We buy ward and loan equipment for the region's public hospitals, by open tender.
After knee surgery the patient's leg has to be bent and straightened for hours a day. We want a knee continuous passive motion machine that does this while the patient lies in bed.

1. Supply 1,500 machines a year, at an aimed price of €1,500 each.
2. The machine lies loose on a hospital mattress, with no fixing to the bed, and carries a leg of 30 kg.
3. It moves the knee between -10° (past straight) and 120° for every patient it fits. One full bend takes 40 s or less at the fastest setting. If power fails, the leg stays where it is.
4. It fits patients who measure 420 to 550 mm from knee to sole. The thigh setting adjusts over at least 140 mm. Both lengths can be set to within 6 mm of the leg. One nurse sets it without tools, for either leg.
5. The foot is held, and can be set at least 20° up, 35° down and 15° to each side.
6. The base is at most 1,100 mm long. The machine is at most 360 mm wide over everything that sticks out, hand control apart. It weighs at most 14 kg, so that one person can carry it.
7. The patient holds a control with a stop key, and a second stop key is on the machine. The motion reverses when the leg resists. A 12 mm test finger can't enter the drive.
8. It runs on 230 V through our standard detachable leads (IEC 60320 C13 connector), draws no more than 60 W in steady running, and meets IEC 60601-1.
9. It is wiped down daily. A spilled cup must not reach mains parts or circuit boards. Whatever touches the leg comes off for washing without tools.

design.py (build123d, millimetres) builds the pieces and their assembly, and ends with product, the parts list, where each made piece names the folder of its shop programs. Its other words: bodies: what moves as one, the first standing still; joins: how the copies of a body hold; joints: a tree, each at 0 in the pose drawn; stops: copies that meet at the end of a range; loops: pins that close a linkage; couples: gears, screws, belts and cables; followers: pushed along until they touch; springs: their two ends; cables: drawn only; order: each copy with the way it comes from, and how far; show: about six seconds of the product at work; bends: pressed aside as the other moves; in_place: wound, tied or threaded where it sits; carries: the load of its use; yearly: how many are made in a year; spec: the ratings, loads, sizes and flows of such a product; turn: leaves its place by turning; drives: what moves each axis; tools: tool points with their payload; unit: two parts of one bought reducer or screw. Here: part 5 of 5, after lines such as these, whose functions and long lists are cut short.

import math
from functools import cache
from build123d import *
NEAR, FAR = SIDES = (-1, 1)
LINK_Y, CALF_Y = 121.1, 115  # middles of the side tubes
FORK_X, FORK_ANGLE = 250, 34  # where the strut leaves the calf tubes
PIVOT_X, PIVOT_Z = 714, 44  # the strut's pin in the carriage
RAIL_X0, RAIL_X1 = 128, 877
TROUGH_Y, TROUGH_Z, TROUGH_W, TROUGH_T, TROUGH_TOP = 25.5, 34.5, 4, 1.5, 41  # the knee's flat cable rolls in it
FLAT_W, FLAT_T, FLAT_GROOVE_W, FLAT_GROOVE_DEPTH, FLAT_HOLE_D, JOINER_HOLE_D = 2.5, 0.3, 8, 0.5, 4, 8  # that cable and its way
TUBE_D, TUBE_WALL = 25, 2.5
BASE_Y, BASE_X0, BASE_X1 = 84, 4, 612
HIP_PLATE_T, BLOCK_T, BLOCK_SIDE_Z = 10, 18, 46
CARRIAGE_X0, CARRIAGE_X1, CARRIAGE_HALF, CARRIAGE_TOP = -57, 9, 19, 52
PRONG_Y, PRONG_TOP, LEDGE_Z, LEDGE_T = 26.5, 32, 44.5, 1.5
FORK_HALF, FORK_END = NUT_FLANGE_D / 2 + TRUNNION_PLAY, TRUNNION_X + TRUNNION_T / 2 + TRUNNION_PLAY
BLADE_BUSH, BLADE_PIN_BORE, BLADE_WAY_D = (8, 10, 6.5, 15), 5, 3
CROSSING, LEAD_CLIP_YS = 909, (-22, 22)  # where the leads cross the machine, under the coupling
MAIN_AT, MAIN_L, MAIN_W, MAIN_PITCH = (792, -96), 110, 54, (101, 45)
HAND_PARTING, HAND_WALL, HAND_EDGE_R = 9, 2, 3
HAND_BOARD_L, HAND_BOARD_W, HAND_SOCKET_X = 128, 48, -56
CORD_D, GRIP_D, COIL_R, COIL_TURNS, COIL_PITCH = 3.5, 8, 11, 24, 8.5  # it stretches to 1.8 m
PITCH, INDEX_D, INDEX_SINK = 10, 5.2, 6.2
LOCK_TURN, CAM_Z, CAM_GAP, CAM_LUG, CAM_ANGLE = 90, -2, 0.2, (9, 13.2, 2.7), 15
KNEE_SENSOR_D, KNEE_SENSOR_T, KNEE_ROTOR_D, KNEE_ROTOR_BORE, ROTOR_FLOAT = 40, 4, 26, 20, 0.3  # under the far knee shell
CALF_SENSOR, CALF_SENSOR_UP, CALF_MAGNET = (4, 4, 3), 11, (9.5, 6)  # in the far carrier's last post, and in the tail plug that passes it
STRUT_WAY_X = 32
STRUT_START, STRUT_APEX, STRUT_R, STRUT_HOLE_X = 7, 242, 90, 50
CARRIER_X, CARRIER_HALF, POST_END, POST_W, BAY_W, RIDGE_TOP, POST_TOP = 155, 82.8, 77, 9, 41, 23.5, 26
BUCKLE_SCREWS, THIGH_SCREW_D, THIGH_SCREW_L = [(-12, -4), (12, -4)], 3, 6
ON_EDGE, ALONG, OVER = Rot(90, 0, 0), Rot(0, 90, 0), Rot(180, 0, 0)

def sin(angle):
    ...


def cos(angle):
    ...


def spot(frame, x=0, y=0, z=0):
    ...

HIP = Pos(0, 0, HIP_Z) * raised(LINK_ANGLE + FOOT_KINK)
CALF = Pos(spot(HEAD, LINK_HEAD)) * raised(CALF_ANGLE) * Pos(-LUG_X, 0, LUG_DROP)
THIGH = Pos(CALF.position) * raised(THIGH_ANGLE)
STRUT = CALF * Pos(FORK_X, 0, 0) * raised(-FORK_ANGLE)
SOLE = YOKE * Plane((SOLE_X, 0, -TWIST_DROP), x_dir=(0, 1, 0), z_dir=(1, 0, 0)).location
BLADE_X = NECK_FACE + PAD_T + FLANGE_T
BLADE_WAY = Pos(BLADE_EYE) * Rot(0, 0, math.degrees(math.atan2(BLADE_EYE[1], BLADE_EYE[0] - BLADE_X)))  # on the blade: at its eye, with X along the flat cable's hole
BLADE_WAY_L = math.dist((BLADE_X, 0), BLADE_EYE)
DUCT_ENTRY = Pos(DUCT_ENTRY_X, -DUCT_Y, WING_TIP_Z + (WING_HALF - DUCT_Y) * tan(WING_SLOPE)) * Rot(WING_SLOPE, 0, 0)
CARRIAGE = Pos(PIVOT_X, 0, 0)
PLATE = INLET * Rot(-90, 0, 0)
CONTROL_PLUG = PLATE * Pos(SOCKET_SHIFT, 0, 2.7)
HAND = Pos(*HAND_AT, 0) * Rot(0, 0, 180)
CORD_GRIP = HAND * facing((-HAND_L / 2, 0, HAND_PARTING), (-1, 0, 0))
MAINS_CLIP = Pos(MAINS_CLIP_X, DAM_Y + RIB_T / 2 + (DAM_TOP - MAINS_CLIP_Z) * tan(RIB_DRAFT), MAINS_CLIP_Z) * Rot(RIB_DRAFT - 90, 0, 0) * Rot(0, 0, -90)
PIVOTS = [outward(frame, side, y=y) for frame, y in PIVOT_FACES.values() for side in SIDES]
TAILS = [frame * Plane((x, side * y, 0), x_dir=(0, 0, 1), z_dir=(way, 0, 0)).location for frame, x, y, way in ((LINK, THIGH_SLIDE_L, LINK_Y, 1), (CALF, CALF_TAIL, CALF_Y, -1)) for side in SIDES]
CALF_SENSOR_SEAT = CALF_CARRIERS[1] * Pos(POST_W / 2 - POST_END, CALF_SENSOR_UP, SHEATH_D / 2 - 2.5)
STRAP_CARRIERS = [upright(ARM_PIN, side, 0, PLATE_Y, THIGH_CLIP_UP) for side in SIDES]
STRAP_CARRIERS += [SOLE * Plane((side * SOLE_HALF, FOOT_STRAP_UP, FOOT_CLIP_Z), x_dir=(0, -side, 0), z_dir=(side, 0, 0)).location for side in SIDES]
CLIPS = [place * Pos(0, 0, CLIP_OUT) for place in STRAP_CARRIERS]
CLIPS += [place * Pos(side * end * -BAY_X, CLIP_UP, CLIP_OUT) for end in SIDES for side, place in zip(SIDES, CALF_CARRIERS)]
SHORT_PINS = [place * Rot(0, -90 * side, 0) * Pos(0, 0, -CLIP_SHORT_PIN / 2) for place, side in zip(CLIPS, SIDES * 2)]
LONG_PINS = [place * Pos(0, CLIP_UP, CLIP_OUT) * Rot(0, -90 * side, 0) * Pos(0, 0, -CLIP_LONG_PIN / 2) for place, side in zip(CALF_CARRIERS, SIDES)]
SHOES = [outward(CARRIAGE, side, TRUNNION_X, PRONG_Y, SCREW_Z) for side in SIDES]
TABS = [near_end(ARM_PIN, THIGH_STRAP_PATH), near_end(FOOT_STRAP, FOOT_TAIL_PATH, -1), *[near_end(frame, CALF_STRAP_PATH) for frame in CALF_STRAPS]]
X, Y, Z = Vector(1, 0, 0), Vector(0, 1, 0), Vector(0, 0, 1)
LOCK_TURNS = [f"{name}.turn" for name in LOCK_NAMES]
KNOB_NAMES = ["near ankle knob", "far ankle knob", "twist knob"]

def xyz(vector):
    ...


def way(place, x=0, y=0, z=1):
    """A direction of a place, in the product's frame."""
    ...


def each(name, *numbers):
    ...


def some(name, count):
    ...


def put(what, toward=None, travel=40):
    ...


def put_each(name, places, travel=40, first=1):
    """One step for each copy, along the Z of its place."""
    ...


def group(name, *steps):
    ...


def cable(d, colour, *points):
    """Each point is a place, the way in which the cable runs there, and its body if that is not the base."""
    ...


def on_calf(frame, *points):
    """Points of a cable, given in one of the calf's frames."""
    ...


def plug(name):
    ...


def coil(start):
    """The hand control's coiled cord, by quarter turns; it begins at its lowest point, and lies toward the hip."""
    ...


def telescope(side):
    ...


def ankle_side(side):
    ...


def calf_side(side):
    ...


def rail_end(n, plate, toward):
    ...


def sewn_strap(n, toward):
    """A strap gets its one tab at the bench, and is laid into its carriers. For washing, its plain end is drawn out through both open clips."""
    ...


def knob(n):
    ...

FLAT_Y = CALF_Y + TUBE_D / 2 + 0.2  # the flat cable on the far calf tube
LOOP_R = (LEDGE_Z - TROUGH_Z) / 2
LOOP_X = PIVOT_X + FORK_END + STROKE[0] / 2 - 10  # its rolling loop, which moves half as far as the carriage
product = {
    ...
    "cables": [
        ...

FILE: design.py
        cable(FLAT_T, "white", *on_calf(CALF, *[((x, FLAT_Y, 0), X) for x in (KNEE_SENSOR_D / 2, CARRIER_X, FORK_X - 5)]),
              *on_calf(STRUT, ((STRUT_WAY_X - 4, FLAT_Y, 0), X), ((STRUT_WAY_X, FLAT_Y - 3, 0), -Y), ((STRUT_HOLE_X, CALF_Y, -7.5), X), ((STRUT_HOLE_X + 25, CALF_Y, 0), X),
                       *[((STRUT_APEX - STRUT_R + STRUT_R * sin(a), CALF_Y - STRUT_R + STRUT_R * cos(a), 0), (cos(a), -sin(a), 0)) for a in (0, 30, 60, 90)],
                       ((STRUT_APEX + TUBE_D / 2 - 3, 0, 0), X), ((BLADE_X - 2, 0, 0), X)),
              *on_calf(STRUT * ON_EDGE * BLADE_WAY, ((2 - BLADE_WAY_L, 0, 0), X), ((-3, 0, 0), X), ((0, 0, -3), -Z)),
              *[(spot(CARRIAGE, *at), toward, "carriage") for at, toward in (((0, CARRIAGE_HALF, PIVOT_Z), Y), *[((x, TROUGH_Y, LEDGE_Z + FLAT_T), -X) for x in (-5, FORK_END)])],
              *[((LOOP_X - LOOP_R * sin(a), TROUGH_Y, TROUGH_Z + FLAT_T + LOOP_R * (1 + cos(a))), (-cos(a), 0, -sin(a))) for a in (0, 90, 180)],
              *[((x, TROUGH_Y, TROUGH_Z + FLAT_T), X) for x in (RAIL_X1, RAIL_X1 + BLOCK_T + 2)], ((903, 36, 20), -Z), *[((CROSSING + 2, y, 7), -Y) for y in (30, -50)],
              ((890, -92, 22), (-1, -0.3, 0.3)), ((845, -96, 38), -X), ((800, -98, 38), -X), ((plug("knee")[0][0], MAIN_AT[1] - 10, 22), (0, -0.5, -1)), (Vector(plug("knee")[0]) + (0, 2, 1), -Y)),

        cable(FLAT_T, "white", *on_calf(CALF_SENSOR_SEAT, ((0, -CALF_SENSOR[1] / 2, -0.5), -Y), ((0, -CALF_SENSOR_UP + 6, -0.3), -Y)),
              *on_calf(CALF, *[((x, FLAT_Y, FLAT_W), -X) for x in (CARRIER_X + POST_END - POST_W, CARRIER_X, KNEE_SENSOR_D / 2)])),
        cable(CORD_D, "grey", (spot(HAND, HAND_SOCKET_X, 0, HAND_PARTING), X), (spot(CORD_GRIP, z=18), X), ((917, 182, 5), Y), *coil((915, 210)), (spot(CONTROL_PLUG, z=30), -way(PLATE))),
    ],
    "order": [
        put("Rail-1"),
        group("blade", put("Blade-1"), put("Neck flange-1", way(STRUT, -1, 0, 0))),
        group("trunnion", put("Trunnion-1"), *put_each("Trunnion pin", SHOES), *put_each("Nut shoe", SHOES)),
        group("carriage", put("Carriage-1"), *[{"put": [f"Blade bush-{n}"], "path": [[0, side * (0.7 - BLADE_BUSH[2]), 0], [0, 0, 30]]} for n, side in enumerate(SIDES, 1)],
              put("@trunnion", Z), put("@blade", Z), put("Blade pin-1", -Y), put("Flag screw-1", -Y), put("Slider shim-1", -Y), put("Slider shim-2", Y),
              put("Slider-1", -Y), put("Slider-2", Y), put(each("Slider screw", 1, 2), -Y), put(each("Slider screw", 3, 4), Y),
              put(["Ball screw-1", "Ball nut-1"], -X, 260), put(some("Nut screw", 4), -X)),
        put("@carriage", X, 760),
        rail_end(1, "Hip plate", X), put("@Hip plate", -X), put(some("Hip plate screw", 4), -X), put(["End bearing outer-1", "End bearing inner-1"], -X), put("Circlip-1", -X),
        rail_end(2, "Thrust block", -X), put("@Thrust block", X, 60), put(some("Thrust block screw", 4), X), put(each("Cable bush", 2, 3), X),
        *[put([f"Thrust bearing outer-{n}", f"Thrust bearing inner-{n}"], X) for n in (1, 2)], put("Lock nut-1", X), put("Bearing retainer-1", X), put(some("Retainer screw", 4), X),
        put("Coupling hub-1", X), put("Set screw-1", Z), put("Coupling spider-1", X),
        group("drive", put(["Gearbox-1", "Motor-1", "Motor shaft-1"]), put("Motor bracket-1", -X), put(some("Motor screw", 4), -X), put("Coupling hub-2", -X), put("Set screw-2", Z)),
        put("@drive", X, 70), put(each("Bracket screw", 1, 2), -Y), put(each("Bracket screw", 3, 4), Y),
        group("base frame", put("Cross tube-1"), put("Tail plate-1", -X), put(some("Base tube", 2), X), put(each("Tube saddle", 1, 2, 3), Y, 20), put(each("Tube saddle", 4, 5, 6), -Y, 20), put("Hip bush-1", -Y), put("Hip bush-2", Y),
              put("Hip foot-1", -Z), put(each("Rubber foot", 7, 8), -Z), group("angle sensor", put("Sensor holder-1"), put("Angle sensor-1", X)), put("@angle sensor", X, BASE_X1), put("Sensor screw-1", Y)),
        put("@base frame", -Z), put(each("Saddle screw", 1, 2, 3), -Y), put(each("Saddle screw", 4, 5, 6), Y),
        put("Slot lip-1", -Y), put("Slot lip-2", Y), put("Earth washer-1", Y), put("Earth terminal-1", Y), put("Earth screw-1", Y),
        put(some("End switch", 2), -Y), put(some("Switch nut", 2), -Y), put("Cable bush-1", way(DUCT_ENTRY)),
        group("sockets", put("Connector plate-1"), put("Mains inlet-1", way(PLATE)), put("Control socket-1", -way(PLATE)), put("Socket nut-1", way(PLATE))),
        group("bottom", put("Lower housing-1"), put(some("Lead clip", 2), Z), put("Lead clip-3", way(MAINS_CLIP), 15), put(["Main board-1", "Power supply-1"], Z), put(some("Board screw", 8), Z), put("@sockets", Z), put(each("Rubber foot", 3, 4, 5, 6), -Z)),
        put("@bottom", -Z, 60), put(each("Floor screw", 3, 4, 5, 6), -Z),
        group("top", put("Upper housing-1"), put(["Stop key-1", "Start key-1", *some("Arrow key", 2)], Z), put("Panel-1", Z), put("Overlay-1", Z), put("Panel board-1", -Z), put(some("Panel screw", 4), -Z)),
        {"put": ["@top"], "path": [[0, 0, 19.4], [130, 0, 0], [0, 0, 60]]}, put(some("Housing screw", 6), -Z),
        put("Sleeve cover-1", Z, 60), put("Sleeve tray-1", -Z), put(some("Sleeve screw", 2) + some("Floor screw", 2) + some("Rubber foot", 2), -Z),
        group("axle", put("Hip axle-1"), put("Hip magnet-1", way(HIP, 1, 0, 0))), put("@axle", -Y, 250), *telescope(NEAR), *telescope(FAR),
        group("thigh frame", put("Thigh frame-1"), put("Knee bush-1", Y), put("Knee bush-2", -Y), put("Arm spacer-1", -Y), put("Arm spacer-2", Y), put("Spacer screw-1", Y), put("Spacer screw-2", -Y),
              *put_each("Strap carrier", STRAP_CARRIERS[:2]), *put_each("Thigh carrier screw", [place for place in STRAP_CARRIERS[:2] for _ in BUCKLE_SCREWS])),
        group("magnet plug", put("Tail plug-4"), put("Calf magnet-1", -way(TAILS[3]))),
        group("ankle", put("Yoke-1"), put("Friction washer-3", -way(SOLE)), *ankle_side(NEAR), *ankle_side(FAR)),
        group("knee sensor", put("Far knee shell-1"), put(["Knee sensor-1", "Knee sensor rotor-1"], -Y)), group("calf sensor", put("Outer carrier shell-2"), put("Calf sensor-1", -Y)),
        group("leg frame", put("Strut-1"), put("Neck saddle-1", way(STRUT, 1, 0, 0)), put(some("Calf tube", 2), way(CALF)), put(some("Knee lug", 2), way(CALF, -1, 0, 0)), put(some("Link lug", 2), -way(CALF)),
              put("@thigh frame", way(THIGH, -1, 0, 0), 60), put("Knee washer-1", -Y), put("Knee washer-2", Y), put("Knee pin-1", -Y), put("Knee pin-2", Y), put("Knee stop pin-1", -Y), put("Knee stop pin-2", Y),
              put("@ankle", way(SOLE), 130), *calf_side(NEAR), *calf_side(FAR)),
        put("Neck pad-1", way(STRUT, -1, 0, 0)), put("@leg frame", way(STRUT, -1, 0, 0), 120), put(some("Neck screw", 2), way(STRUT, 1, 0, 0), 20),
        *[step for n, out in ((1, -Y), (2, Y)) for step in (group(f"arm {n}", put(f"Curved arm-{n}"), put(each("Pivot bush", n + 2, n + 4), -out)), put(f"@arm {n}", out))],
        *put_each("Pivot washer", PIVOTS), *put_each("Pivot sleeve", PIVOTS), *put_each("Pivot screw", PIVOTS),
        group("foot", put("Footplate-1"), *put_each("Strap carrier", STRAP_CARRIERS[2:], first=3), *put_each("Foot carrier screw", [place for place in STRAP_CARRIERS[2:] for _ in BUCKLE_SCREWS]),
              {"put": ["Foot strap-1"], "in_place": "threaded"}, put("Strap tab-2", way(TABS[1]))),
        put("@foot", -way(SOLE), 60), put("Twist bolt-1", -way(SOLE)), *knob(3),
        *sewn_strap(1, way(THIGH)), *sewn_strap(3, way(CALF)), *sewn_strap(4, way(CALF)),
        *put_each("Strap clip", CLIPS), *put_each("Short clip pin", SHORT_PINS, 70), *put_each("Long clip pin", LONG_PINS, 160),
        put("Thigh shell-1", way(THIGH), 120), put("Calf shell-1", way(CALF), 120),
        group("hand control", put("Hand front-1"), put(["Stop key-2", "Start key-2", *each("Arrow key", 3, 4, 5)], Z), put("Hand face-1", Z), put("Hand board-1", -Z), put("Cord grip-1", -Z),
              put("Hand back-1", -Z), put(some("Hand screw", 6), -Z)),
        put("@hand control", Z), put("Control plug-1", way(PLATE)),
    ],
    "show": [
        {"move": {**dict.fromkeys(LOCK_TURNS, LOCK_TURN), **dict.fromkeys(KNOB_NAMES, 180)}, "seconds": 0.3},
        {"move": {"carriage": 0, "thigh length": -PITCH, "calf length": -2 * PITCH, "ankle": -10, "foot twist": 10}, "seconds": 0.7},
        {"move": dict.fromkeys(LOCK_TURNS + KNOB_NAMES, 0), "seconds": 0.3},
        *[{"move": {"carriage": at, "thigh length": -PITCH}, "seconds": seconds} for at, seconds in ((105, 0.8), (-490, 2.3), (0, 1.8))],
    ],
    "carries": [{"on": ["Calf shell-1"], "newtons": 130}, {"on": ["Thigh shell-1"], "newtons": 170, "way": xyz(-way(THIGH))}],
    "spec": {"grams": 12400, "volts": 230, "watts": 60},
}
